Our research farm picks safflower by hand, and the harvest window is only a few weeks. We need a wheeled field robot with a delta arm that drives over a row, finds the heads itself and collects only their filaments.

1. One machine a year, for at most 40,000 dollars in parts and labour. The maker is a small farm-machinery workshop that cuts and welds steel. It has no budget for dies or moulds, and its milling spindle can't reach inside a welded frame.
2. Straddle one row and leave it a clear lane of 550 mm while driving along it.
3. Reach heads 22 to 30 mm across, 0.60 to 0.75 m above the ground, over a width of 0.6 m without moving the machine.
4. Parting the filaments from a head takes up to 17.5 N. The head stays on the plant.
5. Hold at least 7 litres of filaments, emptied by one person without tools.
6. The arm's working end carries 1 kg.
7. Drive at 0.9 m/s or more on tilled soil, also up a slope of 5 degrees.
8. Keep the body level on ground that slopes 5 degrees in any direction.
9. Run four hours on one charge, at 48 V to suit our chargers.
10. Stay within 2.0 m by 2.0 m, and 2.4 m high, in every position, for our trailer and shed. At most 400 kg.
11. Work in dust and sun, and survive a shower.
12. A stop button within reach at each corner. In forward travel, a push of 60 N on an obstacle at any wheel must stop the machine. Openings to the drives follow ISO 13857.
13. Carry our two survey antennas (152 mm across, 5/8-11 UNC socket) with a clear view of the sky, and our standard 22 mm panel devices.

# The design

**What the row asks for**

The heads stand up to 0.75 m high and the row has to pass underneath. A low cart beside the row would need an arm that reaches sideways over its own wheels, with the tool's weight outside the track. I put a body over the row on four legs instead, and hang the delta arm from its middle. The underside stands at 1,250 mm. The body is 1,500 mm square and only 340 mm deep, which keeps its weight low. So the electronics lie flat on four trays round the arm.

I take 400 kg, the brief's limit, as the load case. On rough ground two diagonal wheels can carry everything: 400 x 9.81 / 2 = 1,960 N each. On tilled soil I assume a rolling resistance of 0.15 of the weight. Up 5 degrees the machine then needs 3,924 x (0.15 + 0.087) = about 930 N of pull.

**Driving and levelling on four legs**

Four steered and driven wheels would handle well, but they need eight drives. The cost limit decides for two driven wheels at the front and two free casters behind, steered by the difference in wheel speed. Each driven wheel has a 750 W servo at 3,000 r/min, a 30:1 right-angle gearbox and a 2:1 chain (15 and 30 teeth, 08B). That gives 50 r/min, or 1.02 m/s on the 195 mm tyre radius. I count on 120 N m after losses, so each wheel pulls 120 / 0.195 = 615 N and the pair 1,230 N. A hub motor would sit in the mud and widen the wheel. The chain lets the servo stand above and behind it, outboard of the lane.

For levelling I could tilt only the arm's plate, but then the body leans and the picking height changes across the row. I let each leg slide by itself. Track and wheelbase are 960 and 1,210 mm, with a diagonal of 1,545 mm, so 5 degrees in the worst direction needs 1,545 x tan 5 = 135 mm. The legs have 150 mm: 45 in and 105 out. Each has a self-locking push rod rated at 2,000 N, just above the diagonal load, that uses no power while it holds.

Each column is three welded plates that form a triangle, with two housed ball bushes on each face, running on three 20 mm hardened rods under bellows. Plain telescoping tubes would be cheaper, but their play is multiplied by the long leg below them. The bushes are 180 mm apart and the upper one is 1,140 mm above the ground. The push rod stands 170 mm behind the column, which adds to the moment. At the wheel's peak of 300 N m (1,540 N of pull) the lower bushes take (1,540 x 1,140 + 1,960 x 170) / 180 = 11.6 kN, or 3.9 kN each if they share it evenly, against a rating of 4 kN. That is a weak spot: even a slightly uneven share overloads one, so the wheel drivers' peak must be capped or the bushes set further apart, and the result tested.

A tie joins the front and rear leg on each side. It is pinned at one end and slotted at the other: with the legs 150 mm apart in height, the 870 mm between its pins grows by 13 mm, and the slot allows 19.

The spindle limit shapes the cage that holds the rods. Their seats in the lower collar are sunk before welding. The bores in the top plate are reamed in line afterwards.

**Frame**

With no money for tooling and one machine a year, the frame is sawn S355 tube and laser-cut plate, MIG welded in a jig. A second tube doubles the cross member over each leg, and a knee brace takes the leg's moment up to the top rail. I estimate 105 MPa at the rated pull and 265 at the peak, still to be tested. S235 would yield at that peak, so the frame's tubes, the cages' tops and uprights and the fork legs are S355. The column's walls stay mild steel. Sleeves welded through the tubes keep the bolts from crushing them.

**The arm's reach**

The picking zone is 700 mm across, with the wrist from 550 to 850 mm above the ground. Upper arms of 380 mm and forearms of 650 mm cover it with the shoulders between about 27 degrees up and 77 down, inside their range of -35 to +85. At the zone's edge a forearm leans asin(350 / 650) = 33 degrees sideways; the ball joints allow 38. A 550 mm forearm would lean 39.5 and jam.

Payload, cutter and rods come to about 1.6 kg. If one arm held all of it level, that is 16 x 0.38 = 6 N m, against 30 rated and 80 peak from a 400 W servo on a 25:1 planetary reducer. The rest is for the arm's own weight and for acceleration. The drives stand on an 8 mm aluminium plate, stiffened by a channel that also houses the camera's drag chain. One stereo camera travels 1,000 mm on a ball screw, so that it can look past the arm from either side.

**Taking filaments and leaving the head**

Pulling filaments off would shake the plant and lift the head. I shear them. A cone centres the head under a 16 mm seat, which leaves the crowns of 22 to 30 mm heads about 2 to 3.7 mm below the shear plane, so only filaments reach the knife. A crank of 10 mm radius drives a flat knife over a fixed eye: 17.5 N x 0.01 m = 0.175 N m. With friction I allow 0.25, and the gearmotor gives 0.3. Platform and chamber are printed in PA12, as a mould for one set makes no sense.

A 120 W fan moves 13 l/s, or 26 m/s in the 25 mm hose, and carries the filaments into an 8 litre jar. The jar stands through the roof and comes off by two hand unions with unlike threads. A spring balancer holds the moving hose above the crop.

**People near the wheels**

Each wheel has a hinged guard on both sides, held out by two 50 N springs. A push straight back on the nose starts it at 2 x 50 x 35 / 85 = 41 N, and I expect the switch to trip at about 45. The chain runs in a folded steel case with 4 mm sight slots.

**Cables, assembly and service**

The harness lies in 30 hooks under the roof. Leg cables hang in loops through grommets, and the drive motors' leads have couplers. To take a leg off, prop the body on four trestles, 1,250 mm high and rated at 200 kg each, draw the leg in until its wheel is free, and strap its 56 kg to a lifting trolley rated at 100, so that neither falls. Then part the couplers, unplug its other leads in the body, pull the tie's pin and undo four M8 screws. The order is: welded frame, complete arm plate, each drive leg with its tie and then the caster leg, arms and cutter, trays, battery, panels, jar. The battery weighs 38 kg; two people would lift it out through the roof at shoulder height, so a workshop hoist must, rated at 100 kg and with its hook at 2.4 m. The welded roof beam bars its way, so the stretch above the battery has to unscrew to let it pass.

**Check against the brief**

1. Cost: not costed. Casters, welded tube, laser-cut plate and bought drives serve it.
2. Lane: met, 644 mm between guards with the casters straight and the cutter raised. Steering may swing a caster almost 20 degrees before 550 is reached. A caster that swings round reaches well into the lane, so turns belong at the row's end.
3. Reach: met. Heads from about 530 to 830 mm, 700 mm across. Whether the camera finds them among the leaves is to be tested.
4. Cutting: torque met by calculation. Whether the air lifts every filament while the head closes the seat is to be tested.
5. Jar: emptied without tools, met. Volume missed: the jar holds 8 litres, but the filter hangs in it and leaves about 4.5 below, so it is emptied more often. It must be 160 mm taller, built from plastic tube as moulds are out, which at 0.0216 litres per mm makes about 8 and allows for an uneven heap. A short person will then need a step to reach its unions, with two treads and 400 mm high.
6. Payload: met, 1 kg with cutter and rods asks 6 N m of a shoulder's 30.
7. Speed: 1.02 m/s without slip. More than 12 per cent of slip on tilled soil would miss 0.9, so it is to be tested, and the chain geared quicker if need be. Pull: enough, 1,230 N against 930, but half the weight on the driven wheels needs a grip of 930 / 1,960 = 0.47; to be tested on wet soil.
8. Levelling: travel met, 5.5 degrees in the worst direction. The push rods have only 2 per cent to spare, before any jolt: a full-load lift is to be tested, and stronger rods fitted if they stall.
9. Four hours: 48 V x 86 Ah = 4.1 kWh allows 1.03 kW on average. Climbing takes 930 x 1.02 = 950 W at the wheels alone, so the shares of driving and picking must be worked out, then tested.
10. Size: met. 1.73 m long, 1.67 m wide with casters swung out, 2.10 m high with legs out. The bars before the wheels may add 0.26 m to the length. Mass: 340 kg is the design figure, but a tally of the pieces comes nearer 390, so the margin is thin; to be weighed.
11. Weather: to be tested. The roof is gasketed, but the underside and the 3 mm gaps round the side panels are open. The gaps need foam strips, and the bare boards and rail units dust-tight covers; the heat under them in full sun must be worked out.
12. Corner stops: met, 50 mm from each corner and 1.21 m up. Guards: 45 N is to be tested. Small obstacles are missed: anything under 135 mm high, a foot too, passes beneath the guards, and a stake under 38 mm thick, or a low stone under 67 wide, can pass between two noses and reach the tyre. A low sprung bar before each wheel must stop the machine below 60 N; its height over tilled soil, and how far ahead it must stand to spare a foot, are to be tested. Chain case: the slots are about 5 mm from the chain, 3 at full take-up, where 2 is asked; the gap at the tyre is to be probed. The cutter's mouth misses the standard: it has to let a head in, so a finger can reach the knife 30 mm up, and nobody may reach under the arm while it runs. Sensors round the body, looking out above the heads, must stop arm and knife before a hand arrives; whether they ignore tall weeds and still notice someone kneeling is to be tested.
13. Antennas and panel devices: fitted. Clear view of the sky: missed. The jar's hoses, the signal tower and the radio whip stand above the antennas and shade a little sky; reception is to be tested. Masts 300 mm longer must lift both antennas clear; the machine is then 2.17 m high.

**Next steps**

The model that follows lacks the bars, the sensors, the strips and covers, the taller jar, the longer masts and the loose stretch of beam; all three steps hold up its release.

1. Design the bar and the sensors, and try them with dummies.
2. Redraw the jar, the masts and the roof beam, with its joints and its seal. Add the strips and covers, and settle the bushes' load.
3. Weigh and cost it all; about 10 kg is left for the bars, the sensors and the other changes.

design.py (build123d, millimetres) builds the pieces and their assembly, and ends with product, the parts list, where each made piece names the folder of its shop programs. Its other words: bodies: what moves as one, the first standing still; joins: how the copies of a body hold; joints: a tree, each at 0 in the pose drawn; stops: copies that meet at the end of a range; loops: pins that close a linkage; couples: gears, screws, belts and cables; followers: pushed along until they touch; rolls: how it runs on the floor; springs: their two ends; cables: drawn only; order: each copy with the way it comes from, and how far; show: about six seconds of the product at work; along: threaded on before the wire is fixed; bends: pressed aside as the other moves; yearly: how many are made in a year; spec: the ratings, loads, sizes and flows of such a product; drives: what moves each axis; tools: tool points with their payload. Part 1 of 5:

FILE: design.py
"""Safflower picking robot: a four-legged levelling chassis with a delta arm, a shear and a suction jar."""
import math

from build123d import *


# Body. The robot drives toward +y; the casters and the control plate are at -y.
BODY, BODY_H, UNDER = 1500, 340, 1250
HALF, ROOF = BODY / 2, UNDER + BODY_H
RAIL, POST = (30, 30, 2), (20, 20, 1.5)  # tubes: width, height, wall
RAIL_W, POST_W = RAIL[0], POST[0]
DECK, SILL = UNDER + RAIL_W, UNDER + 2 * RAIL_W  # tops of the lower and the upper base ring
WINDOW_W, WINDOW_H = HALF - 1.5 * POST_W, BODY_H - 2 * RAIL_W - POST_W
PANEL_T, PANEL_GAP, PANEL_RECESS, PANEL_CORNER = 1.5, 3, 2, 6
TAB_T, GUSSET_T, GUSSET, GUSSET_HOLE = 3, 4, 45, 14
ROOF_LAP, GASKET, GASKET_SQUEEZE = 9, (7, 3), 1  # the roof panels lap over the tubes, on a foam strip
ROOF_TAB, ROOF_TAB_HOLE, ROOF_PITCH = (16, 20, 3), 11, 240  # width, leg and wall of the angles that the panels are screwed down on
SEAL_ROOM, SEAL_GRIP = 8, 0.6  # rubber lips seal the jar and its hoses in the roof
BRACE, BRACE_ANGLE = (30, 10, 1.5), 22.5  # knee braces behind the side panels lead each leg's moment into the top rail
HOOK_W, HOOK_DROP, HOOK_LIP, HOOK_STRIP, HOOKS_AT = 46, 82, 66, (12, 2), (-520, -280, -100, 100, 280, 520)  # they carry the harness round the body
CARRIER_SLEEVE, POST_SLEEVE = (12, 2.5, RAIL_W), (10, 2, POST_W)  # diameter, wall, length: welded in and dressed flush, they keep bolts from crushing the tubes
LEG_SLEEVE_D = 14  # tapped M8: the legs are screwed on from below
CARRIER_X = 530  # the two tubes that the delta plate hangs from
DEVICE_HOLE, DEVICE_PITCH, DEVICE_Z = 22.3, 60, 48  # 22 mm panel devices to IEC 60947-5-1
CONTROL_PLATE, STOP_TAB, SONAR_PLATE = (280, 85), (50, 62), (130, 62)
STOP_Y, STOP_Z, TAB_INSET, SONAR_PITCH = 700, 37, 4, 80  # the sonars hang at the drive end
FOOT_W, FOOT_H, FOOT_L, FOOT_T = 80, 25, 70, 4
ANTENNA_Y, ANTENNA_D, ANTENNA_SOCKET, MAST_D, MAST_H, MAST_STUD = 710, 152, 48, 20, 81, 16
UNC_D, UNC_PITCH = 15.875, 2.309  # 5/8-11 UNC survey thread
TOWER_X, TOWER_Z, TOWER_D, TOWER_POLE, TOWER_BASE, TOWER_TIER, TOWER_RING = 815, 1480, 50, 253, 47, 38, 11
TOWER_BRACKET_W, TOWER_T, TOWER_BOLTS = 60, 5, (32, 67)  # the bolts stand below the bracket's shelf
WHIP_X, WHIP_H = 762, 380

# Legs. In a leg's own frame +y points to the nearer end of the robot.
LEG_X, LEG_Y = 480, 605
RISERS = [562 + 24 * k for k in range(7)]  # grommets for a leg's cables
RISER_Y = {"far left leg": 330, "near left leg": -390, "far right leg": 330, "near right leg": -150}
GROMMET_HOLE, CABLE_BAR_W = 16, 40
LIFT = (-45, 105)  # in and out from where the legs stand
COLUMN_R, COLUMN_WALL, COLUMN_FOOT, COLUMN_H = 32.5, (95, 5), 490, 695  # three walls, COLUMN_R from the centre
FACES = (0, 120, 240)
BUSH_W, BUSH_L, BUSH_H, BUSH_D, BUSH_WING, BUSH_AXIS, BUSH_HOLES = 54, 50, 41, 32, 35, 21, 40  # SC20 block
BUSH_Z = (960, 1140)
BUSH_SEAT, BUSH_SEAT_DEEP, BUSH_SEAT_R = (56, BUSH_Z[1] - BUSH_Z[0] + 80), 0.5, 12  # one for both blocks of a wall, milled after welding
GUIDE_D, GUIDE_THREAD, GUIDE_R = 20, 20, COLUMN_R - BUSH_SEAT_DEEP + BUSH_AXIS
GUIDE_FIT, GUIDE_SEAT = GUIDE_D + 0.02, 5  # a rod stands in a seat of the collar and floats endwise in the cage top: 20 H7, in line after welding
BELLOWS_D, BELLOWS_ROOT, BELLOWS_CUFF, BELLOWS_GRIP, CLIP_W = 36, 23, 26, 0.4, 9
CAGE_T, COLLAR_Z, COLLAR_T, COLLAR_R, COLLAR_TIP, COLLAR_PLAY = 8, 780, 15, 84, 138, 3
CAGE_LOW, CAGE_HIGH = COLLAR_Z + COLLAR_T, UNDER - CAGE_T
GUIDE_L = UNDER - CAGE_LOW + GUIDE_SEAT - 1
UPRIGHT, UPRIGHT_R = (35, 10), 122
CAGE_BOLTS = [(x, y) for x in (-100, 100) for y in (0, 90)]
FOOT_PLATE_W, FOOT_PLATE_T, FOOT_PLATE_OUT = 190, 10, 45
FOOT_RIB_H, FOOT_RIB_T, CHAIN_WAY, CHAIN_WAY_X = 100, 4, (38, 38), 49  # under a drive foot, and the notch in it for the chain case
STAND, STAND_X, STAND_Y, STAND_Z, STAND_TOP = (40, 20, 2), 80, -170, 887, (190, 56, 8)
STAND_END = STAND_Y - STAND[0] / 2
LUG_W, LUG_T, LUG_PIN, LUG_HOLE, LUG_GAP = 26, 5, 22, 8.5, 21  # for the push rod's eyes
ROD_PINS = CAGE_HIGH - STAND_Z - 2 * LUG_PIN  # push rod, pin to pin as it stands
ROD_CLOSED = ROD_PINS + LIFT[0]
WIRE_X, WIRE_HOLES = 65, 36  # draw-wire sensor
TIE, TIE_Z, TIE_END, TIE_HOLE, TIE_SLOT, TIE_PLAY = (50, 50, 2), 625, 25, 12.5, 24, 5
TIE_SPAN = 2 * (LEG_Y + STAND_Y)
TIE_SLOT_AT = TIE_SPAN + TIE_SLOT / 2 - TIE_PLAY

# Wheels, forks and guards
TYRE_R, TYRE_W, TREAD_COUNT, TREAD_DEPTH, RIM_R, RIM_W = 195, 82, 28, 3.5, 127, 54
HUB_HALF, HUB_FLANGE, HUB_PCD, HUB_SPIGOT = 54, 51.4, 68, 54
BEARING_D, BEARING_SEAT, BEARING_W, AXLE_D = 47, 46.98, 14, 20  # 6204 in an N7 seat
FORK_OUT, FORK_TAIL, FORKS = 90, 30, {"caster": (50, 25, 3), "drive": (50, 20, 3)}  # the narrower tube leaves the chain 6 of room
BOSS_D, BOSS_START, BOSS_END, AXLE_HALF, AXLE_THREAD, FINE_PITCH = 25, 64, 92, 122, 30, 1.5
SLEEVE_HOLE, SLEEVE_D, SLEEVE_LEAD, AXLE_HOLE = AXLE_D + 0.2, 26, 0.4, AXLE_D + 0.5
TRAIL, CROWN, CROWN_Z = 100, (60, 40, 3), 415
RAKE = math.degrees(math.atan2(TRAIL, CROWN_Z - TYRE_R))
SWIVEL_D, SWIVEL_W, HOUSING_D, HOUSING_Z, HOUSING_H = 25, 15, 60, 458, 80  # 32005 bearings, packed with grease
LIP_SEAL_D, LIP_SEAL_W, LIP_SEAL_ROOM = 32, 7, 8  # DIN 3760 seal under the lower bearing
SWIVEL_BORE, SWIVEL_THREAD, SLIP_RING = 8, 29, (22, 19)  # the bump switches' leads pass up the pin to a slip ring
CAP_GRIP, NECK_GRIP = 1.6, 0.6  # the rubber dust cap is stretched on by 5 per cent
GUARD_OUT, GUARD_R, GUARD_T, GUARD_TOP, GUARD_H, GUARD_ARC = 158, 373, 1.5, 340, 205, (-40, 48)
GUARD_RIM, GUARD_TAB_W, GUARD_RIM_HOLES = 22, 30, (1, 4)
GUARD_ARM, GUARD_ARM_Y, GUARD_ARM_T = (76, 40), (-126, 30), 3  # a channel on the axle, on which the guard is hinged
HINGE_AT, HINGE_HOLE, KNUCKLE, GUARD_SWING = (120, -85), 8.2, (12.5, 2), 4  # behind the axle: a push on the nose or on the flank swings the guard inward
KNUCKLE_PLAY = 0.8  # between the channel's bent flanges
RIB_W, RIB_T, RIB_Z, RIB_ARC, TOE_Y, TONGUE_W = 14, 2, 20, (-21, 32), 26, 8
GUARD_SPRING_Y, GUARD_SPRING_D, GUARD_SPRING_WIRE, GUARD_SPRING_L, GUARD_SPRING_FREE = -50, 14, 1.6, 40, 55  # 50 N each: the switch trips at about 45 N on the nose
GUARD_PIN_D, GUARD_PIN_L, GUARD_PIN_Z, GUARD_PIN_HOLE = 6, 30, 22, 6.5  # keeps the guard's arm from turning on the axle
SWITCH_Z, SWITCH_T, SWITCH_HOLES, SWITCH_Y, CLIP_UP = 265, 20, 16, {"drive": 4, "caster": 26}, 205
LEVER_AT, LEVER_D, LEVER_L, SWITCH_GLAND = (0, 50, 14), 5, 30, (10.2, 6)
CHAIN_PITCH, CHAIN_LINKS, CHAIN_ROLLER, TOOTH_W, TEETH = 12.7, 82, 8.51, 7.2, (15, 30)  # ISO 606 08B-1
CHAIN_X = HUB_FLANGE + TOOTH_W / 2
CHAIN_PIN, CHAIN_WIDE = 4.45, 17  # riveted endless, so that no clip stands out
GEAR_W, GEAR_X, MOTOR_PLATE_T, GEAR_BOLTS = 90, 45, 8, (66, 64)  # gearbox and its plate
TAKE_UP = (-2, 18)  # the gearbox rises in its slots: 14 more between the centres, for 2.7 per cent of stretch
GEAR_Y = STAND_END - MOTOR_PLATE_T - GEAR_W / 2

# Chain case: a folded half round each sprocket and a flat cover over both, with openings to ISO 13857
CASE_T, CASE_X, CASE_GAP, CASE_RELIEF = 1.5, 35, 2, 0.75  # sheet, its back from the wheel's middle, room under the cover, and at the ends of each bend
CASE_FACE = FORK_OUT - FORKS["drive"][1] - 1  # the cover stands just clear of the fork leg
CASE_DEEP, CASE_BEND = CASE_FACE - CASE_T - CASE_X, 1.25 * CASE_T
CASE_WALL = CASE_DEEP - CASE_GAP - CASE_BEND - CASE_T
CASE_COLLAR, CASE_COLLAR_SCREW = (60, 4.5, 30), 19  # diameter, wall, length: it sits on the gearbox's neck, so the upper half follows the take-up
CASE_HALVES = {  # inside radius, flare of the sides, hole, length of the back in the middle and at the sides, length of the sides
    "Upper": (42, 5, CASE_COLLAR[0] - 2 * CASE_COLLAR[1], 191, 201, 245), "Lower": (72, -2, 90, 137, 120, 155),
}
TYRE_WAY = (15, 7.5)  # ramp and depth by which the sides give way to the tyre
SIGHT_SLOT, SIGHT_PITCH = (30, 4), (36, 10)  # the chain is seen and oiled through them, and dirt falls out
CASE_POST, CASE_THREAD, CASE_HOLE = (13, 4, CASE_DEEP - CASE_T), 16, 7
CASE_LEAD = 1  # the posts' chamfers lead the cover in
CASE_POSTS = {"Upper": [(60, -16), (165, 16)], "Lower": [(82, 25), (122, 25), (110, -25)]}  # between the chain's runs; the axle boss passes between the lower ones
CASE_BRACKET, CASE_BRACKET_T = [(-80, 34), (-116, 80), (-56, 114)], 8  # its corners behind the axle and above it
BOSS_WAY, BOSS_SEAT = 34, BOSS_D + 0.3  # the cover's slot, which the fork leg shuts, narrows to a seat on the axle boss; that boss is welded from outside

# Delta arm
ARMS = (270, 30, 150)
FOREARM, WRIST_R, ROD_SPACING = 650, 47, 70
SHOULDER_R, SHOULDER_H, UPPER_ARM = 120, 46, 380  # above the top of the lower base ring
SHOULDER_RANGE = (-35, 85)  # from level, downward positive
CUTTER_AT = Vector(-25, 0, 715)
WORK_D, WORK_Z = 700, (550, 850)  # the wrist's picking space, between the legs; the controller keeps to it
PLATE, PLATE_T, SLOT_NARROW = (1090, 1120), 8, (86, 46)  # the slot's start and width at the shoulder
SLOT_WIDE = [(210, 65), (335, 65), (390, 145), (435, 145), (525, 55)]  # radius and half width: it fans out for the leaning forearms
BEAM, BEAM_L, BEAM_Y, BEAM_BOLTS = (60, 30, 4), 1040, -1, (60, 210, 360, 500)  # a channel under the plate stiffens it and houses the drag chain
FITTING_W, FITTING_H, FITTING_L, SOCKET, NOSE_R, SLIT = 40, 36, 70, 40, 10, 3  # hub and elbow
ARM_TUBE = (25, 2)
BRACKET, BRACKET_L, BRACKET_Y, BRACKET_FEET = (50, 80, 10), 76, 22, [(-16, 32), (16, 32)]
BRACKET_DOWELS, BRACKET_DOWEL, DOWEL_PRESS, DOWEL_SLIP = [(-30, 32), (30, 32)], (5, 16), 4.98, 5.02  # ISO 8734, pressed into the plate
DOWEL_SLOT, DOWEL_LEAD = (6, 5.04), 0.5  # the bracket is located by a hole on the first dowel and clocked by a slot on the second
PILOT_D, FLANGE_HOLES, COUNTERBORE, SHAFT_D, SHAFT_L = 50, 49.5, (10, 5.5), 14, 42  # 60 mm planetary reducer: M5 on a 70 circle
BALL_D, STUD_L, STUD_THREAD, CROSS_PIN_D, ROD_D, ROD_START, SPRING_AT = 12, (ROD_SPACING - FITTING_W) / 2, 11, 8, 8, 22, 34

# Cutter: +x points to the lobe with the motor, and z = 0 is the plane of the wrist balls. Crank, knives and baffle lie inside
LOBE_L, PLATFORM_T, PLATFORM_R = 60, 14, 33
LID = -PLATFORM_T / 2
FLOOR, CHAMBER_BOTTOM, CAVITY_W, GUIDE_OUT, GUIDE_BORE, GUIDE_END, THROAT_D = -17, -24, 30.5, 36, 32, -47, 24
SEAT_D, SEAT_DROP = 16, 5.5  # heads of 21 to 31 seat with their crowns 1.8 to 3.9 under the shear plane
CRANK_X, CRANK_R, CRANK_D, CRANK_T, CRANK_Z, MOTOR_FACE = 33, 10, 28, 6, -14.7, -2.5
KNIFE_MOTOR, KNIFE_MOTOR_PILOT, KNIFE_MOTOR_SCREWS = (16, 49), 9, [(0, -6.5), (0, 6.5)]  # planetary gear motor, its shaft on two ball bearings
KNIFE_W, KNIFE_SHEET, KNIFE_T, KNIFE_EDGE, KNIFE_BACK, BEVEL = 30, 2, 1.9, -1, 38, 25  # both knives are ground on the faces that rub
FIXED_KNIFE, EYE_D, EYE_SINK = (-21, 49), 17, 19.4  # its ends, and the countersunk eye whose rim cuts
KNIFE_EAR = (5, 2)  # runs in a recess of one wall, so that the knife goes in only with its flat face down
LEAF_T, LEAF_W, LEAF_PRONG, LEAF_ROOT, LEAF_BASE = 0.5, 29.5, 3.5, 1.5, (-21, -13)  # holds the knives together with 7 N
LEAF_AT, LEAF_SLOPE, LEAF_TIP, LEAF_FREE = 14, 17, 2.4, 7  # where it presses, and in degrees how much further it is bent than it sits
BAFFLE_X, BAFFLE_T, BAFFLE_W, BAFFLE_PLAY, COVER_T = 17, 1.5, 34, 0.3, 5
LID_SCREWS = [(x, s * y) for x, y in ((-19, 21.5), (12, 21.5), (55, 15.5)) for s in (-1, 1)]
COVER_SCREWS = [(s * y, z) for y, z in ((9, 0), (15.5, -20)) for s in (-1, 1)]
KNIFE_SCREWS, LEAF_SCREWS = [(-17, -10), (-17, 7)], [(-17, -6), (-17, 6)]  # the knife's are unlike, so that it fits only one way up
TAPPING_CORE, TAPPING_CLEAR = 1.7, 2.5  # for their 2.2 screws
INSERT_D, INSERT_L = 4, 4  # brass M3 inserts take the screws that are undone for cleaning

# Camera slide, under the delta plate
SLIDE_Y, SLIDE_TRAVEL, SCREW_L, SCREW_LEAD, SCREW_Z, CARRIAGE, CARRIAGE_Z = -62, 1000, 1070, 4, -32, 60, -46
SLIDE_BOLTS, SLIDE_BOLT_HOLE, SLIDE_MOTOR_X = (-450, -270, 270, 450), 6.2, 600
CAMERA, CAMERA_Y, CAMERA_HOLES = (175, 33, 30), -90, 100
CAMERA_CABLE_AT, CAMERA_CABLE_Z = (55, 12), -43  # where its lead passes the plate and the beam
DRAG_D, DRAG_R, DRAG_END, DRAG_SCREWS, DRAG_Z = 10, 15, (24, 22), (-4, 4), -21  # drag chain and its end links
DRAG_LOW = DRAG_Z - 2 * DRAG_R
CARRIAGE_HOLES = [(x, y) for x in (-20, 20) for y in (2, 20)]

# Suction
HOSE_D, HOSE_BORE, HOSE_GRIP, AIR_D, SPIGOT_FLANGE, SPIGOT_L = 30, 25, 0.4, 22, 38, 28
HOSE_LOOK = "#e4dfcc plastic"
JAR_AT, JAR_D, JAR_H, JAR_PORT, JAR_LEAD = (-335, -320), 170, 400, 30, 5
PORTS = {  # unlike threads, so that the hoses can't change places: side, ISO 228 thread (G1, G3/4), pitch, bore, height of the shoulder, diameter of the union nut
    "Jar port": (-1, 33.25, 2.309, 22, 3, 46), "Fan port": (1, 26.44, 1.814, 20, 23, 38),
}
PORT_THREAD, PORT_NECK, UNION_H = 13, 26, 17  # the unions are undone by hand to empty the jar
DIP_L, FILTER_D, FILTER_L, FILTER_NECK, PLEATS = 150, 70, 140, 45, 24  # inside the jar
BULKHEAD_AT, FAN_AT, FAN_D, FAN_H, FAN_EARS = (-490, JAR_AT[1] - JAR_PORT), (-CARRIER_X, -200), 150, 75, 90
EXHAUST_D, EXHAUST_BORE, EXHAUST_Y, EXHAUST_R, EXHAUST_END = 45, 40, 50, 50, UNDER - 15  # the fan blows down, out of the body
CRADLE_R, CRADLE_H, CRADLE_PLAY = 97, 60, 3
BALANCER_AT, BALANCER_D, BALANCER_EARS = (-440, -170), 56, 76  # its cord holds the moving hose up over the crop

# Battery and trays
BATTERY, BATTERY_Y, STRAP_X, STRAP_Y, STRAP_W, STRAP_T = (480, 360, 170), 495, 262, (400, 645), 30, 2
PLATE_BOLTS = [(s * CARRIER_X, y) for s in (-1, 1) for y in (0, 340)]
TRAY_T, TRAY_EDGE, TRAY_BOLT_Y = 4, 728, 480
BOARD, BOARD_T, BOARD_CORNER, BOARD_HOLES, BOARD_SPACER = (110, 80), 1.6, 2, (100, 70), 8
TRAYS = {  # inner corner, and the spacers under it
    "Control tray": ((135, -190), [(160, -220), (160, -490)]),
    "Drive tray": ((-125, -460), [(-160, -490), (-330, -490)]),
    "Power tray": ((300, 380), [(330, 410), (330, 530)]),
    "Converter tray": ((-300, 380), [(-330, 410), (-330, 530)]),
}
CASES = {  # length, width, height, terminals, fins
    "Computer": (200, 130, 55, 8, 12), "Vision computer": (130, 110, 60, 5, 9), "Slide controller": (75, 55, 20, 5, 0),
    "Satellite receiver": (140, 90, 40, 6, 6), "Access point": (110, 70, 28, 2, 0), "Arm driver": (150, 42, 130, 7, 8),
    "Stepper driver": (118, 34, 76, 5, 6), "Wheel driver": (170, 60, 120, 7, 9), "Loudspeaker": (80, 80, 40, 1, 7),
    "Converter 24 V": (160, 100, 50, 4, 10), "Converter 12 V": (110, 70, 40, 3, 7), "Converter 5 V": (74, 74, 32, 3, 5),
    "Tilt sensor": (50, 36, 22, 1, 0), "Inertial unit": (56, 40, 26, 2, 0),
}
MOUNTED = {  # case, x, y, turn
    "Control tray": [("Computer", 600, -270, 0), ("Vision computer", 390, -265, 0), ("Slide controller", 235, -240, 0), ("Satellite receiver", 630, -405, 0), ("Access point", 450, -400, 0)],
    "Drive tray": [*(("Arm driver", -160 - 70 * k, -600, 90) for k in range(3)), *(("Stepper driver", -375 - 60 * k, -610, 90) for k in range(5))],
    "Power tray": [("Wheel driver", 645, 485, 90), ("Loudspeaker", 430, 470, 0)],
    "Converter tray": [("Wheel driver", -645, 485, 90), ("Converter 24 V", -420, 650, 0), ("Converter 12 V", -620, 660, 0), ("Converter 5 V", -430, 470, 0)],
    "Delta plate": [("Tilt sensor", 0, -25, 0), ("Inertial unit", 0, 25, 0)],
}
BOARDS_AT = [(260, -350), (260, -480)]
DIN_L, DIN_H, DIN_DEEP = 410, 7.5, 90  # EN 60715 top-hat rail, 35 x 7.5
DIN_RAILS = {"Control tray": (430, -630), "Power tray": (515, 655)}
DIN_UNITS = {  # width, height, terminals a side
    "Supply terminals": (60, 45, 7), "Safety relay": (68, 100, 10), "Relay unit": (62, 70, 2), "Isolator unit": (36, 55, 3), "Remote I/O": (105, 58, 9),
    "Analogue converter": (36, 60, 3), "Ethernet switch": (30, 85, 2), "Main breaker": (54, 70, 2), "Supply filter": (60, 55, 2), "Fuse block": (72, 65, 5),
    "Contactor": (55, 90, 3), "Precharge unit": (18, 70, 2), "Drive terminals": (80, 50, 4),
}
ON_RAIL = {
    "Control tray": ["Supply terminals", "Safety relay", "Relay unit", "Isolator unit", "Remote I/O", "Analogue converter", "Ethernet switch"],
    "Power tray": ["Main breaker", "Supply filter", "Fuse block", "Contactor", "Precharge unit", "Contactor", "Drive terminals"],
}

X, Y, Z = Vector(1, 0, 0), Vector(0, 1, 0), Vector(0, 0, 1)
FROM_BASE = (Align.CENTER, Align.CENTER, Align.MIN)
CLEAR = {2: 2.4, 3: 3.4, 4: 4.5, 5: 5.5, 6: 6.6, 8: 9}
PITCH = {2: 0.4, 3: 0.5, 4: 0.7, 5: 0.8, 6: 1, 8: 1.25, 12: 1.75}


def at(origin, z=Z, x=None):
    """A place with its z axis, and if it matters its x axis, along the given directions."""
    z = Vector(z)
    return Location(Plane(Vector(origin), x_dir=x or (X if abs(z.X) < 1e-9 else z.cross(Z)), z_dir=z))


def polar(r, degrees):
    return r * math.cos(math.radians(degrees)), r * math.sin(math.radians(degrees))


def grid(a, b):
    return [(i * a / 2, j * b / 2) for i in (-1, 1) for j in (-1, 1)]


def on(z, points):
    return [(x, y, z) for x, y in points]


def chain_centres():
    """Centre distance at which the chain closes, and the angle of its runs to the line of centres."""
    small, large = (CHAIN_PITCH / 2 / math.sin(math.pi / n) for n in TEETH)
    centres = CHAIN_LINKS * CHAIN_PITCH / 2
    for _ in range(20):
        lean = math.asin((small - large) / centres)
        centres = (CHAIN_LINKS - sum(TEETH) / 2 - (TEETH[0] - TEETH[1]) * lean / math.pi) * CHAIN_PITCH / 2 / math.cos(lean)
    return centres, lean


def shoulder_angle(bearing, cutter=CUTTER_AT):
    """How far the upper arm at that bearing hangs below level, with the cutter at that point."""
    p = cutter.rotate(Axis.Z, -bearing) + Vector(WRIST_R - SHOULDER_R, 0, -DECK - SHOULDER_H)
    reach = (UPPER_ARM ** 2 + p.dot(p) - FOREARM ** 2) / (2 * UPPER_ARM * math.hypot(p.X, p.Z))
    return math.degrees(math.atan2(-p.Z, p.X) - math.acos(reach))


CHAIN_CENTRES, CHAIN_LEAN = chain_centres()
GEAR_Z = TYRE_R + math.sqrt(CHAIN_CENTRES ** 2 - GEAR_Y ** 2)
CHAIN_SLOPE = math.degrees(math.atan2(GEAR_Z - TYRE_R, GEAR_Y))


# Features, for use inside a BuildPart

def block(xs, ys, zs, mode=Mode.ADD):
    with Locations((sum(xs) / 2, sum(ys) / 2, sum(zs) / 2)):
        Box(*(abs(b - a) for a, b in (xs, ys, zs)), mode=mode)


def boss(points, d, length, way=Z, mode=Mode.ADD):
    with Locations(*[at(p, way) for p in points]):
        Cylinder(d / 2, length, align=FROM_BASE, mode=mode)


def holes(points, d, depth, way=Z):
    boss(points, d, depth, way, Mode.SUBTRACT)


def tapped(points, d, depth, way=Z):
    """Blind threads, drilled three pitches deeper."""
    holes(points, d, depth, way)
    holes(points, d - PITCH[d], depth + 3 * PITCH[d], way)


def lead_in(points, d, way=Z, size=0.5):
    """A chamfer at the mouth of a bore that runs that way."""
    with Locations(*[at(p, way) for p in points]):
        Cone(d / 2 + size, d / 2 - size, 2 * size, align=FROM_BASE, mode=Mode.SUBTRACT)


def outline(points, plane=Plane.XY, radius=0):
    with BuildSketch(plane) as sketch:
        with BuildLine():
            Polyline(*points, close=True)
        make_face()
        if radius:
            fillet(sketch.vertices(), radius)
    return sketch.sketch


def turned(profile, mode=Mode.ADD):
    """A half section (radius, z), revolved about z."""
    revolve(outline(profile, Plane.XZ), Axis.Z, mode=mode)


def sleeve(outer, bore, z0, z1, lead=0):
    r, b = outer / 2, bore / 2
    if lead:
        turned([(b + lead, z0), (r - lead, z0), (r, z0 + lead), (r, z1 - lead), (r - lead, z1), (b + lead, z1), (b, z1 - lead), (b, z0 + lead)])
    else:
        turned([(b, z0), (r, z0), (r, z1), (b, z1)])


def slab(w, h, z0, z1, radius, centre=(0, 0), mode=Mode.ADD):
    with BuildSketch(Plane.XY.offset(z0)) as sketch:
        with Locations(centre):
            RectangleRounded(w, h, radius)
    extrude(sketch.sketch, amount=z1 - z0, mode=mode)


def tube(section, x0, x1):
    """Rectangular tube along x, its width along y."""
    w, h, wall = section
    with BuildSketch(Plane.YZ.offset(x0)) as sketch:
        RectangleRounded(w, h, 1.5 * wall)
        RectangleRounded(w - 2 * wall, h - 2 * wall, 0.5 * wall, mode=Mode.SUBTRACT)
    extrude(sketch.sketch, amount=x1 - x0)


def folded(line, width, t):
    """Sheet bent square along the middle line (x, z), with an inside radius of 1.25 thicknesses."""
    with BuildSketch(Plane.XZ) as sketch:
        with BuildLine():
            FilletPolyline(*line, radius=1.75 * t)
            offset(amount=t / 2, kind=Kind.INTERSECTION, side=Side.BOTH)
        make_face()
        for end, inner in ((line[0], line[1]), (line[-1], line[-2])):  # square ends
            with Locations(Vector(end) + (Vector(end) - Vector(inner)).normalized() * t):
                Rectangle(2 * t, 2 * t, mode=Mode.SUBTRACT)
    extrude(sketch.sketch, amount=width / 2, both=True)


# Body frame and panels

def mitred(section):
    half = HALF - section[0] / 2
    with BuildPart() as rail:
        tube(section, -HALF, HALF)
        split(bisect_by=Plane((half, 0, 0), z_dir=(-1, -1, 0)))
        split(bisect_by=Plane((-half, 0, 0), z_dir=(1, -1, 0)))
    return rail.part


def sawn(section, length, bolts=(), d=0):
    """A tube about its middle, with holes through both walls along z."""
    with BuildPart() as bar:
        tube(section, -length / 2, length / 2)
        if bolts:
            holes([(x, 0, -section[1] / 2) for x in bolts], d, section[1])
    return bar.part


def make_base_rail():
    return mitred(RAIL)


def make_top_rail():
    return mitred(POST)


def make_post():
    return sawn(POST, WINDOW_H)


def make_tower_post():
    return sawn(POST, WINDOW_H, [TOWER_Z - z - SILL - WINDOW_H / 2 for z in TOWER_BOLTS], POST_SLEEVE[0] + 0.2)


def make_roof_beam():
    return sawn(POST, BODY - 2 * POST_W)


def make_roof_bar():
    return sawn(POST, WINDOW_W)


def make_cross_member():
    return sawn(RAIL, BODY - 2 * RAIL_W, [s * LEG_X + x for s in (-1, 1) for x, y in CAGE_BOLTS if y == 0], LEG_SLEEVE_D + 0.2)


DOUBLER_L = HALF - CARRIER_X - 1.5 * RAIL_W


def make_leg_doubler():
    """Lies on the cross member over a leg, from the carrier to the side rail"""
    return sawn(RAIL, DOUBLER_L)


BRACE_L = WINDOW_H / math.cos(math.radians(BRACE_ANGLE))


def make_knee_brace():
    level = X.rotate(Axis.Z, BRACE_ANGLE)
    with BuildPart() as brace:
        tube(BRACE, -BRACE[0], BRACE_L + BRACE[0])
        split(bisect_by=Plane((0, 0, 0), z_dir=level))
        split(bisect_by=Plane((BRACE_L, 0, 0), z_dir=-level))
    return brace.part


HOOK_T = HOOK_STRIP[1]
HOOK_LINE = [(HOOK_T / 2, 12), (HOOK_T / 2, -HOOK_DROP), (HOOK_W + 1.5 * HOOK_T, -HOOK_DROP), (HOOK_W + 1.5 * HOOK_T, HOOK_LIP - HOOK_DROP)]


def make_cable_hook():
    """Hangs from the lower edge of a tube's side."""
    with BuildPart() as hook:
        folded(HOOK_LINE, *HOOK_STRIP)
    return hook.part


BEARER_L = HALF - LEG_Y - 1.5 * RAIL_W
BEARER_Y = HALF - RAIL_W - BEARER_L / 2


def make_leg_bearer():
    return sawn(RAIL, BEARER_L, [LEG_Y + CAGE_BOLTS[1][1] - BEARER_Y], LEG_SLEEVE_D + 0.2)


def make_battery_bearer():
    return sawn(RAIL, BEARER_L, [STRAP_Y[1] - BEARER_Y], CARRIER_SLEEVE[0] + 0.2)


FAN_BOLTS = [(FAN_AT[0], FAN_AT[1] + s * FAN_EARS) for s in (-1, 1)]
TRAY_BOLTS = [(i * CARRIER_X, j * TRAY_BOLT_Y) for i in (-1, 1) for j in (-1, 1)]


def make_right_carrier():
    return sawn(RAIL, BODY - 2 * RAIL_W, [y for x, y in PLATE_BOLTS + TRAY_BOLTS if x > 0], CARRIER_SLEEVE[0] + 0.2)


def make_left_carrier():
    return sawn(RAIL, BODY - 2 * RAIL_W, [y for x, y in PLATE_BOLTS + TRAY_BOLTS + FAN_BOLTS if x < 0], CARRIER_SLEEVE[0] + 0.2)


def make_cable_bar():
    with BuildPart() as bar:
        block((CARRIER_X + RAIL_W / 2, HALF - RAIL_W), (-CABLE_BAR_W / 2, CABLE_BAR_W / 2), (0, PANEL_T))
        holes([(x, 0, 0) for x in RISERS], GROMMET_HOLE, PANEL_T)
    return bar.part


def make_leg_sleeve():
    with BuildPart() as part:
        sleeve(LEG_SLEEVE_D, 8, 0, RAIL_W)
    return part.part


def make_carrier_sleeve():
    return spacer(*CARRIER_SLEEVE)


def make_post_sleeve():
    return spacer(*POST_SLEEVE)


def make_gusset():
    with BuildPart() as gusset:
        extrude(outline([(5, 0), (GUSSET, 0), (GUSSET, 4), (4, GUSSET), (0, GUSSET), (0, 5)]), amount=GUSSET_T, dir=Z)
        holes([(GUSSET_HOLE, GUSSET_HOLE, 0)], 4, GUSSET_T)
    return gusset.part


def make_roof_tab():
    w, leg, t = ROOF_TAB
    with BuildPart() as tab:
        extrude(outline([(0, 0), (leg, 0), (leg, t), (t, t), (t, leg), (0, leg)], Plane.YZ), amount=w / 2, both=True)
        holes([(0, ROOF_TAB_HOLE, 0)], 4, t)
    return tab.part


PANEL_SCREWS = grid(WINDOW_W - 2 * GUSSET_HOLE, WINDOW_H - 2 * GUSSET_HOLE)
ROOF_W = WINDOW_W + 2 * ROOF_LAP
ROOF_TABS = [Rot(0, 0, a) * Pos(k * ROOF_PITCH, -WINDOW_W / 2) for a in range(0, 360, 90) for k in (-1, 0, 1)]
ROOF_SCREWS = [tuple((tab * Pos(0, ROOF_TAB_HOLE)).position)[:2] for tab in ROOF_TABS]
QUARTER = POST_W / 2 + WINDOW_W / 2  # middle of a window
COAX_AT = {"near": (-26, -660), "far": (-26, 640), "radio": (-680, -55)}


def make_side_panel():
    with BuildPart() as panel:
        Box(WINDOW_W - 2 * PANEL_GAP, WINDOW_H - 2 * PANEL_GAP, PANEL_T, align=FROM_BASE)
        chamfer(panel.edges().filter_by(Axis.Z), PANEL_CORNER)
        holes(on(0, PANEL_SCREWS), CLEAR[4], PANEL_T)
    return panel.part


def roof_panel(centre=(0, 0), openings=()):
    with BuildPart() as panel:
        slab(ROOF_W, ROOF_W, 0, PANEL_T, 3)
        holes(on(0, ROOF_SCREWS), CLEAR[4], PANEL_T)
        for (x, y), d in openings:
            holes([(x - centre[0], y - centre[1], 0)], d, PANEL_T)
    return panel.part


def make_roof_panel():
    return roof_panel()


def make_antenna_roof_panel():
    return roof_panel((-QUARTER, QUARTER), [(COAX_AT["far"], GROMMET_HOLE)])


def make_jar_roof_panel():
    return roof_panel((-QUARTER, -QUARTER), [(JAR_AT, JAR_D + SEAL_ROOM), (BULKHEAD_AT, HOSE_D + SEAL_ROOM), (FAN_AT, HOSE_D + SEAL_ROOM), (COAX_AT["near"], GROMMET_HOLE), (COAX_AT["radio"], GROMMET_HOLE)])


def device_plate(size, xs, drop):
    """Hangs from its top edge, y = 0."""
    with BuildPart() as plate:
        block((-size[0] / 2, size[0] / 2), (-size[1], 0), (0, TAB_T))
        fillet(plate.edges().filter_by(Axis.Z).group_by(Axis.Y)[0], 2)
        holes([(x, -drop, 0) for x in xs], DEVICE_HOLE, TAB_T)
    return plate.part


def make_control_plate():
    return device_plate(CONTROL_PLATE, [k * DEVICE_PITCH for k in range(-2, 3)], DEVICE_Z)


def make_stop_tab():
    return device_plate(STOP_TAB, [0], STOP_Z)


def make_sonar_plate():
    return device_plate(SONAR_PLATE, [-SONAR_PITCH / 2, 0, SONAR_PITCH / 2], STOP_Z)  # the charging socket in the middle


FOOT_LINE = [(FOOT_L, FOOT_H - FOOT_T / 2), (TAB_INSET + FOOT_T / 2, FOOT_H - FOOT_T / 2), (TAB_INSET + FOOT_T / 2, 0)]


def make_antenna_foot():
    with BuildPart() as foot:
        folded(FOOT_LINE, FOOT_W, FOOT_T)
    return foot.part


MAST = [(0, 0), (MAST_D / 2, 0), (MAST_D / 2, MAST_H), (6.4, MAST_H), (6.4, MAST_H + 4), (UNC_D / 2, MAST_H + 4), (UNC_D / 2, MAST_H + MAST_STUD - 1.5), (UNC_D / 2 - 1.5, MAST_H + MAST_STUD), (0, MAST_H + MAST_STUD)]


def make_antenna_mast():
    with BuildPart() as mast:
        turned(MAST)
    return mast.part


TOWER_LINE = [(TOWER_X - HALF + 25, -TOWER_T / 2), (TOWER_T / 2, -TOWER_T / 2), (TOWER_T / 2, -80)]


def make_tower_bracket():
    with BuildPart() as bracket:
        folded(TOWER_LINE, TOWER_BRACKET_W, TOWER_T)
        holes([(TOWER_X - HALF, 0, -TOWER_T)], DEVICE_HOLE, TOWER_T)
        holes([(0, 0, -z) for z in TOWER_BOLTS], CLEAR[5], TOWER_T, X)
    return bracket.part


# Leg cage and column

GUIDES = [polar(GUIDE_R, 90 + a) for a in FACES]
WIRE_SCREWS = [(WIRE_X + s * WIRE_HOLES / 2, STAND_Y) for s in (-1, 1)]


def triangle(side_r, tip_r):
    """Corners of a triangle with its sides side_r from the centre, one of them toward +y, and its tips cut off at tip_r."""
    half = (tip_r - side_r / 2) / math.cos(math.radians(30))
    return [tuple(Vector(x, side_r).rotate(Axis.Z, a))[:2] for a in FACES for x in (half, -half)]


def make_cage_top():
    with BuildPart() as top:
        extrude(outline([(125, 108), (-125, 108), (-125, -15), (-40, STAND_Y - 28), (100, STAND_Y - 28), (125, -15)], radius=8), amount=CAGE_T, dir=Z)
        holes(on(0, GUIDES), GUIDE_FIT, CAGE_T)
        lead_in(on(CAGE_T, GUIDES), GUIDE_FIT, -Z)
        holes(on(0, CAGE_BOLTS), CLEAR[8], CAGE_T)
        holes(on(0, WIRE_SCREWS), CLEAR[4], CAGE_T)
    return top.part


def make_collar():
    with BuildPart() as collar:
        extrude(outline(triangle(COLLAR_R, COLLAR_TIP), radius=3), amount=COLLAR_T, dir=Z)
        extrude(outline(triangle(COLUMN_R + COLLAR_PLAY, 2 * COLUMN_R), radius=2), amount=COLLAR_T, dir=Z, mode=Mode.SUBTRACT)
        holes(on(0, GUIDES), CLEAR[8], COLLAR_T)
        holes(on(COLLAR_T, GUIDES), GUIDE_FIT, GUIDE_SEAT, -Z)
    return collar.part


def make_upright():
    with BuildPart() as upright:
        Box(*UPRIGHT, CAGE_HIGH - CAGE_LOW, align=FROM_BASE)
    return upright.part


def make_guide_rod():
    with BuildPart() as rod:
        Cylinder(GUIDE_D / 2, GUIDE_L, align=FROM_BASE)  # h6 linear shaft
        chamfer(rod.edges().filter_by(GeomType.CIRCLE), 1)
        tapped([(0, 0, 0)], 8, GUIDE_THREAD)
    return rod.part


BUSH_SEAT_AT = (0, sum(BUSH_Z) / 2 - COLUMN_FOOT)
BUSH_SCREWS = [(x, z + dz - COLUMN_FOOT, 0) for z in BUSH_Z for x, dz in grid(BUSH_HOLES, BUSH_HOLES)]


def make_column_wall():
    w, t = COLUMN_WALL
    with BuildPart() as wall:
        block((-w / 2, w / 2), (0, COLUMN_H), (0, t))
        slab(*BUSH_SEAT, 0, BUSH_SEAT_DEEP, BUSH_SEAT_R, BUSH_SEAT_AT, Mode.SUBTRACT)
        holes(BUSH_SCREWS, 5, t)
    return wall.part


def make_column_cap():
    with BuildPart() as cap:
        extrude(outline(triangle(COLUMN_R - 1, 56)), amount=LUG_T, dir=Z)
        holes([(0, 0, 0)], 6, LUG_T)  # vent
    return cap.part


def foot_plate():
    slab(FOOT_PLATE_W, FOOT_PLATE_OUT - STAND_END, 0, FOOT_PLATE_T, 2, (0, (FOOT_PLATE_OUT + STAND_END) / 2))
    holes([(0, 0, 0)], 12, FOOT_PLATE_T)  # drain


MOTOR_PLATE_X, MOTOR_PLATE_HALF = GEAR_X + GEAR_W / 2, GEAR_W / 2 + 3


def make_drive_foot():
    """An ear backs the whole motor plate. For the other side of the robot it is turned over."""
    side, ear = FOOT_PLATE_W / 2 - 5, MOTOR_PLATE_X + MOTOR_PLATE_HALF
    with BuildPart() as foot:
        foot_plate()
        extrude(outline([(side, STAND_END), (ear, STAND_END), (ear, STAND_END + 10), (side, STAND_END + 60)]), amount=FOOT_PLATE_T, dir=Z)
        slab(CHAIN_WAY[0], 2 * CHAIN_WAY[1], 0, FOOT_PLATE_T, 10, (-CHAIN_WAY_X, STAND_END), Mode.SUBTRACT)
    return foot.part

def make_foot_rib():
    """From the back of a fork leg, x = 0, along the foot's underside, y = 0, to the motor plate."""
    length = -STAND_END - FORKS["drive"][0] / 2
    with BuildPart() as rib:
        extrude(outline([(8, 0), (length, 0), (length, 12), (8, FOOT_RIB_H), (0, FOOT_RIB_H), (0, 8)]), amount=FOOT_RIB_T / 2, both=True)
    return rib.part


def make_caster_foot():
    with BuildPart() as foot:
        foot_plate()
        holes([(0, -TRAIL, 0)], HOUSING_D + 0.3, FOOT_PLATE_T)
    return foot.part


STAND_L = STAND_Z - STAND_TOP[2] - COLUMN_FOOT


def make_stand_post():
    return sawn(STAND, STAND_L, [TIE_Z - COLUMN_FOOT - STAND_L / 2], TIE_HOLE)


def make_stand_top():
    with BuildPart() as top:
        slab(*STAND_TOP[:2], 0, STAND_TOP[2], 3)
        holes([(s * WIRE_X, 0, 0) for s in (-1, 1)], 5, STAND_TOP[2])  # for the draw-wire's eye
    return top.part


def make_lug():
    with BuildPart() as lug:
        block((-LUG_W / 2, LUG_W / 2), (0, LUG_PIN), (0, LUG_T))
        boss([(0, LUG_PIN, 0)], LUG_W, LUG_T)
        holes([(0, LUG_PIN, 0)], LUG_HOLE, LUG_T)
    return lug.part


def make_tie():
    """Pinned at one end and slotted at the other, so that each leg lifts by itself"""
    with BuildPart() as tie:
        tube(TIE, -TIE_END, TIE_SLOT_AT + TIE_SLOT / 2 + TIE_END)
        holes([(0, 0, -TIE[1] / 2)], TIE_HOLE, TIE[1])
        with BuildSketch(Plane.XY.offset(-TIE[1] / 2)):
            with Locations((TIE_SLOT_AT, 0)):
                SlotCenterToCenter(TIE_SLOT, TIE_HOLE)
        extrude(amount=TIE[1], mode=Mode.SUBTRACT)
    return tie.part


TIE_GRIP = 2 * STAND_X + STAND[1]
TIE_SPACER = (18, 2.5, STAND_X - STAND[1] / 2 - TIE[1] / 2 - 0.5)  # diameter, wall, length
TRAY_SPACER, CRADLE_POST = (12, 2.5, RAIL_W), (12, 2.5, CRADLE_H)


def spacer(d, wall, length):
    with BuildPart() as part:
        sleeve(d, d - 2 * wall, 0, length)
    return part.part


def make_tie_spacer():
    return spacer(*TIE_SPACER)


# Forks, axles and guards

DRIVE_FORK_L = COLUMN_FOOT - FOOT_PLATE_T - TYRE_R
CASTER_FORK_L = math.hypot(TRAIL, CROWN_Z - TYRE_R)


def fork_holes(kind, rake):
    """For the boss, the guard's pin, and the bump switch's screws, which are tapped through both walls. The leg runs along x from the axle."""
    wide = FORKS[kind][1]
    low = -wide / 2
    holes([(0, 0, low)], BOSS_D, wide)
    holes([Vector(GUARD_PIN_Z, 0, low).rotate(Axis.Z, -rake)], GUARD_PIN_D, wide)
    holes([Vector(SWITCH_Z - TYRE_R, SWITCH_Y[kind] + s * SWITCH_HOLES / 2, low).rotate(Axis.Z, -rake) for s in (-1, 1)], 4, wide)


def make_drive_fork_leg():
    with BuildPart() as leg:
        tube(FORKS["drive"], -FORK_TAIL, DRIVE_FORK_L)
        fork_holes("drive", 0)
    return leg.part


def make_caster_fork_leg():
    with BuildPart() as leg:
        tube(FORKS["caster"], -FORK_TAIL, CASTER_FORK_L + FORK_TAIL)
        split(bisect_by=Plane((CASTER_FORK_L, 0, 0), z_dir=(-X).rotate(Axis.Z, -RAKE)))
        fork_holes("caster", RAKE)
    return leg.part


def make_fork_crown():
    return sawn(CROWN, 2 * FORK_OUT, [0], SWIVEL_D)


def make_axle_boss():
    with BuildPart() as part:
        sleeve(BOSS_D - 0.1, AXLE_HOLE, 0, BOSS_END - BOSS_START, SLEEVE_LEAD)
    return part.part


def make_wheel_spacer():
    with BuildPart() as part:
        sleeve(SLEEVE_D, SLEEVE_HOLE, 0, BOSS_START - HUB_HALF, SLEEVE_LEAD)
    return part.part


def make_bearing_spacer():
    with BuildPart() as part:
        sleeve(SLEEVE_D, SLEEVE_HOLE, 0, 2 * (HUB_HALF - BEARING_W), SLEEVE_LEAD)
    return part.part


AXLE_END = [(AXLE_D / 2, AXLE_HALF - 1.2), (AXLE_D / 2 - 1.2, AXLE_HALF), (0, AXLE_HALF)]  # M20 x 1.5


def make_axle():
    with BuildPart() as axle:
        turned([(r, -z) for r, z in AXLE_END[::-1]] + AXLE_END)
    return axle.part


CROWN_GAP = HOUSING_Z - CROWN_Z - CROWN[1]
COLLAR_H = CROWN_GAP + LIP_SEAL_ROOM
PIN_TOP = CROWN_GAP + HOUSING_H
PIN_FOOT, PIN_END = -CROWN[1] - 3, PIN_TOP + SWIVEL_THREAD
SWIVEL_PIN = [(SWIVEL_BORE / 2, PIN_FOOT), (SWIVEL_D / 2 - 1, PIN_FOOT), (SWIVEL_D / 2 - 0.05, PIN_FOOT + 1), (SWIVEL_D / 2 - 0.05, 0),
              (LIP_SEAL_D / 2, 0), (LIP_SEAL_D / 2, COLLAR_H - 2), (LIP_SEAL_D / 2 - 0.8, COLLAR_H), (SWIVEL_D / 2, COLLAR_H),
              (SWIVEL_D / 2, PIN_TOP - 4), (SWIVEL_D / 2 - 1, PIN_TOP - 3), (10, PIN_TOP - 3), (10, PIN_END - 1.2), (8.8, PIN_END), (SWIVEL_BORE / 2, PIN_END)]
HOUSING_SEATS, HOUSING_BORE = (SWIVEL_W + LIP_SEAL_ROOM, SWIVEL_W), 42  # depths of the lower seat, which is bored after welding, and of the upper


def make_swivel_pin():
    with BuildPart() as pin:
        turned(SWIVEL_PIN)
    return pin.part


def make_swivel_housing():
    with BuildPart() as housing:
        sleeve(HOUSING_D, HOUSING_BORE, 0, HOUSING_H)
        chamfer(housing.edges().filter_by(GeomType.CIRCLE).sort_by(SortBy.RADIUS)[-2:], 1)
        for end, way, depth in zip((0, HOUSING_H), (Z, -Z), HOUSING_SEATS):
            holes([(0, 0, end)], BEARING_SEAT, depth, way)
            lead_in([(0, 0, end)], BEARING_SEAT, way)
    return housing.part


def arc_band(outer, inner, arc=GUARD_ARC):
    """Part of a ring about the guard's own centre."""
    a, b = arc
    with BuildSketch() as band:
        with BuildLine():
            CenterArc((0, 0), outer, a, b - a)
            CenterArc((0, 0), inner, a, b - a)
            Line(polar(inner, a), polar(outer, a))
            Line(polar(inner, b), polar(outer, b))
        make_face()
    return band.sketch


def make_guard():
    with BuildPart() as guard:
        extrude(arc_band(GUARD_R, GUARD_R - GUARD_T), amount=GUARD_H / 2, both=True)
    return guard.part


def make_guard_rim():
    """Its tab lies against the bump switch's lever, and trips it when the guard has swung a third of its way."""
    inner, lever = GUARD_R - GUARD_T, FORK_OUT + LEVER_AT[2] + LEVER_D / 2
    with BuildPart() as rim:
        extrude(arc_band(inner, inner - GUARD_RIM), amount=TAB_T / 2, both=True)
        block((GUARD_R - GUARD_OUT + lever + 0.1, inner - 10), (0, GUARD_TAB_W), (-TAB_T / 2, TAB_T / 2))
        holes(on(-TAB_T / 2, [polar(inner - GUARD_RIM / 2, a) for a in GUARD_RIM_HOLES]), 4, TAB_T)
    return rim.part


WEB_X, GUARD_ARM_L, GUARD_ARM_MID = BOSS_END + GUARD_ARM_T, GUARD_ARM_Y[1] - GUARD_ARM_Y[0], sum(GUARD_ARM_Y) / 2
KNUCKLE_L, TONGUE_SLOT = GUARD_ARM[0] - 2 * GUARD_ARM_T - KNUCKLE_PLAY, (RIB_T + 2, TONGUE_W + 5, 0.5)
TONGUE_SLOTS = [(s * RIB_Z, GUARD_SPRING_Y - 1 - GUARD_ARM_MID) for s in (-1, 1)]
GUARD_ARM_LINE = [(s * (GUARD_ARM[0] - GUARD_ARM_T) / 2, z) for s, z in ((-1, GUARD_ARM[1]), (-1, GUARD_ARM_T / 2), (1, GUARD_ARM_T / 2), (1, GUARD_ARM[1]))]


def make_guard_arm():
    with BuildPart() as arm:
        folded(GUARD_ARM_LINE, GUARD_ARM_L, GUARD_ARM_T)
        holes([(0, -GUARD_ARM_MID, 0)], AXLE_HOLE, GUARD_ARM_T)
        holes([(s * GUARD_PIN_Z, -GUARD_ARM_MID, 0) for s in (-1, 1)], GUARD_PIN_HOLE, GUARD_ARM_T)  # one for each side of the wheel
        holes([(-GUARD_ARM[0] / 2, HINGE_AT[1] - GUARD_ARM_MID, HINGE_AT[0] - BOSS_END)], HINGE_HOLE, GUARD_ARM[0], X)
        for centre in TONGUE_SLOTS:
            slab(*TONGUE_SLOT[:2], 0, GUARD_ARM_T, TONGUE_SLOT[2], centre, Mode.SUBTRACT)
    return arm.part


def make_guard_rib():
    """Drawn about the wheel's centre. Its heel rests on the arm's web, its tongue carries a spring, and its toe meets the web at the end of the swing."""
    inner, centre, (x, y), heel = GUARD_R - GUARD_T, Pos(GUARD_OUT - GUARD_R, 0), HINGE_AT, GUARD_ARM_Y[0]
    seat, swing = WEB_X + GUARD_SPRING_L, math.radians(GUARD_SWING)
    toe = x + (WEB_X - x + (TOE_Y - y) * math.sin(swing)) / math.cos(swing)
    with BuildSketch() as shape:
        add(outline([(WEB_X, heel), (GUARD_OUT, heel), (GUARD_OUT, GUARD_SPRING_Y + 10), (seat, GUARD_SPRING_Y + 10), (seat, GUARD_SPRING_Y - 10), (x - 12, y + 12), (x - 12, y - 12), (WEB_X, heel + 10)]))
        with Locations((seat, GUARD_SPRING_Y)):
            Rectangle(GUARD_SPRING_L + 8, TONGUE_W, align=(Align.MAX, Align.CENTER))
        with Locations((toe, TOE_Y)):
            Rectangle(GUARD_OUT - toe, 10, align=(Align.MIN, Align.MAX))
        with Locations(centre):
            Circle(inner, mode=Mode.INTERSECT)
            add(arc_band(inner, inner - RIB_W, RIB_ARC))
    with BuildPart() as rib:
        extrude(shape.sketch, amount=RIB_T / 2, both=True)
        holes([(x, y, -RIB_T / 2)], KNUCKLE[0] + 0.2, RIB_T)
    return rib.part


def make_guard_knuckle():
    return spacer(*KNUCKLE, KNUCKLE_L)  # greased


def make_guard_spring():
    return spacer(GUARD_SPRING_D, GUARD_SPRING_WIRE, GUARD_SPRING_L)


def make_motor_plate():
    """Drawn about the gearbox's axis. Its arm passes over the chain to the stand's other post."""
    half, post = MOTOR_PLATE_HALF, -MOTOR_PLATE_X - STAND_X - STAND[1] / 2
    with BuildPart() as plate:
        extrude(outline([(-half, -half), (half, -half), (half, 76), (post, 76), (post, 36), (-half - 22, 36), (-half, 14)], radius=4), amount=MOTOR_PLATE_T, dir=Z)
        with BuildSketch():
            with Locations(*[(x, y + sum(TAKE_UP) / 2) for x, y in grid(*GEAR_BOLTS)]):
                SlotCenterToCenter(TAKE_UP[1] - TAKE_UP[0], CLEAR[8], rotation=90)
        extrude(amount=MOTOR_PLATE_T, mode=Mode.SUBTRACT)
    return plate.part


def case_place(half, lift=0):
    """A half of the chain case in side view, about the axle. As the gearbox is lifted, the upper half draws out of the lower one's mouth."""
    if half == "Lower":
        return Rot(0, 0, CHAIN_SLOPE)
    shaft = Vector(GEAR_Y, GEAR_Z + lift - TYRE_R)
    return at(shaft, Z, Vector(polar(CASE_HALVES["Lower"][-1], CHAIN_SLOPE)) - shaft)


def case_corners(half, grow, length):
    """Two sides, and three facets round the sprocket: from the mouth, which lies toward +x, round to it again."""
    r, flare = CASE_HALVES[half][0] + grow, CASE_HALVES[half][1]
    facet, mouth = (90 - flare) / 2, r / math.cos(math.radians(flare)) + length * math.tan(math.radians(flare))
    return [(length, mouth), *[polar(r / math.cos(math.radians(facet / 2)), 180 + (k - 1.5) * facet) for k in range(4)], (length, -mouth)]


def case_back(half):
    """Its free edge follows the tyre."""
    _, _, hole, middle, side, _ = CASE_HALVES[half]
    corners = case_corners(half, -CASE_BEND, side)
    with BuildSketch() as back:
        with BuildLine():
            Polyline(*corners)
            ThreePointArc(corners[-1], (middle, 0), corners[0])
        make_face()
        Circle(hole / 2, mode=Mode.SUBTRACT)
    return back.sketch


def case_walls(half):
    """For each wall: the middle, direction and length of its bend, and its face above the bend. The sides run on past the tyre."""
    (*_, side, length), (ramp, deep), walls = CASE_HALVES[half], TYRE_WAY, []
    corners = [Vector(p) for p in case_corners(half, -CASE_BEND, side)]
    for a, b, mouth in zip(corners, corners[1:], (-1, 0, 0, 0, 1)):
        bend = (b - a).length - 2 * CASE_RELIEF
        with BuildSketch() as wall:
            Rectangle(bend, CASE_WALL, align=(Align.CENTER, Align.MIN))
            if mouth:
                tongue = [(0, 0), (ramp, deep), (length - side, deep), (length - side, CASE_WALL), (0, CASE_WALL)]
                add(outline([(mouth * (bend / 2 + u), v) for u, v in tongue[::mouth]]))
                fillet(wall.vertices().group_by(Axis((0, 0, 0), X * mouth))[-1], 2)
                with Locations((0, CHAIN_X - CASE_X - CASE_T - CASE_BEND)):
                    with GridLocations(*SIGHT_PITCH, int(bend // SIGHT_PITCH[0]), 2):
                        SlotOverall(*SIGHT_SLOT, mode=Mode.SUBTRACT)
        walls.append(((a + b) / 2, (b - a).normalized(), bend, wall.sketch))
    return walls
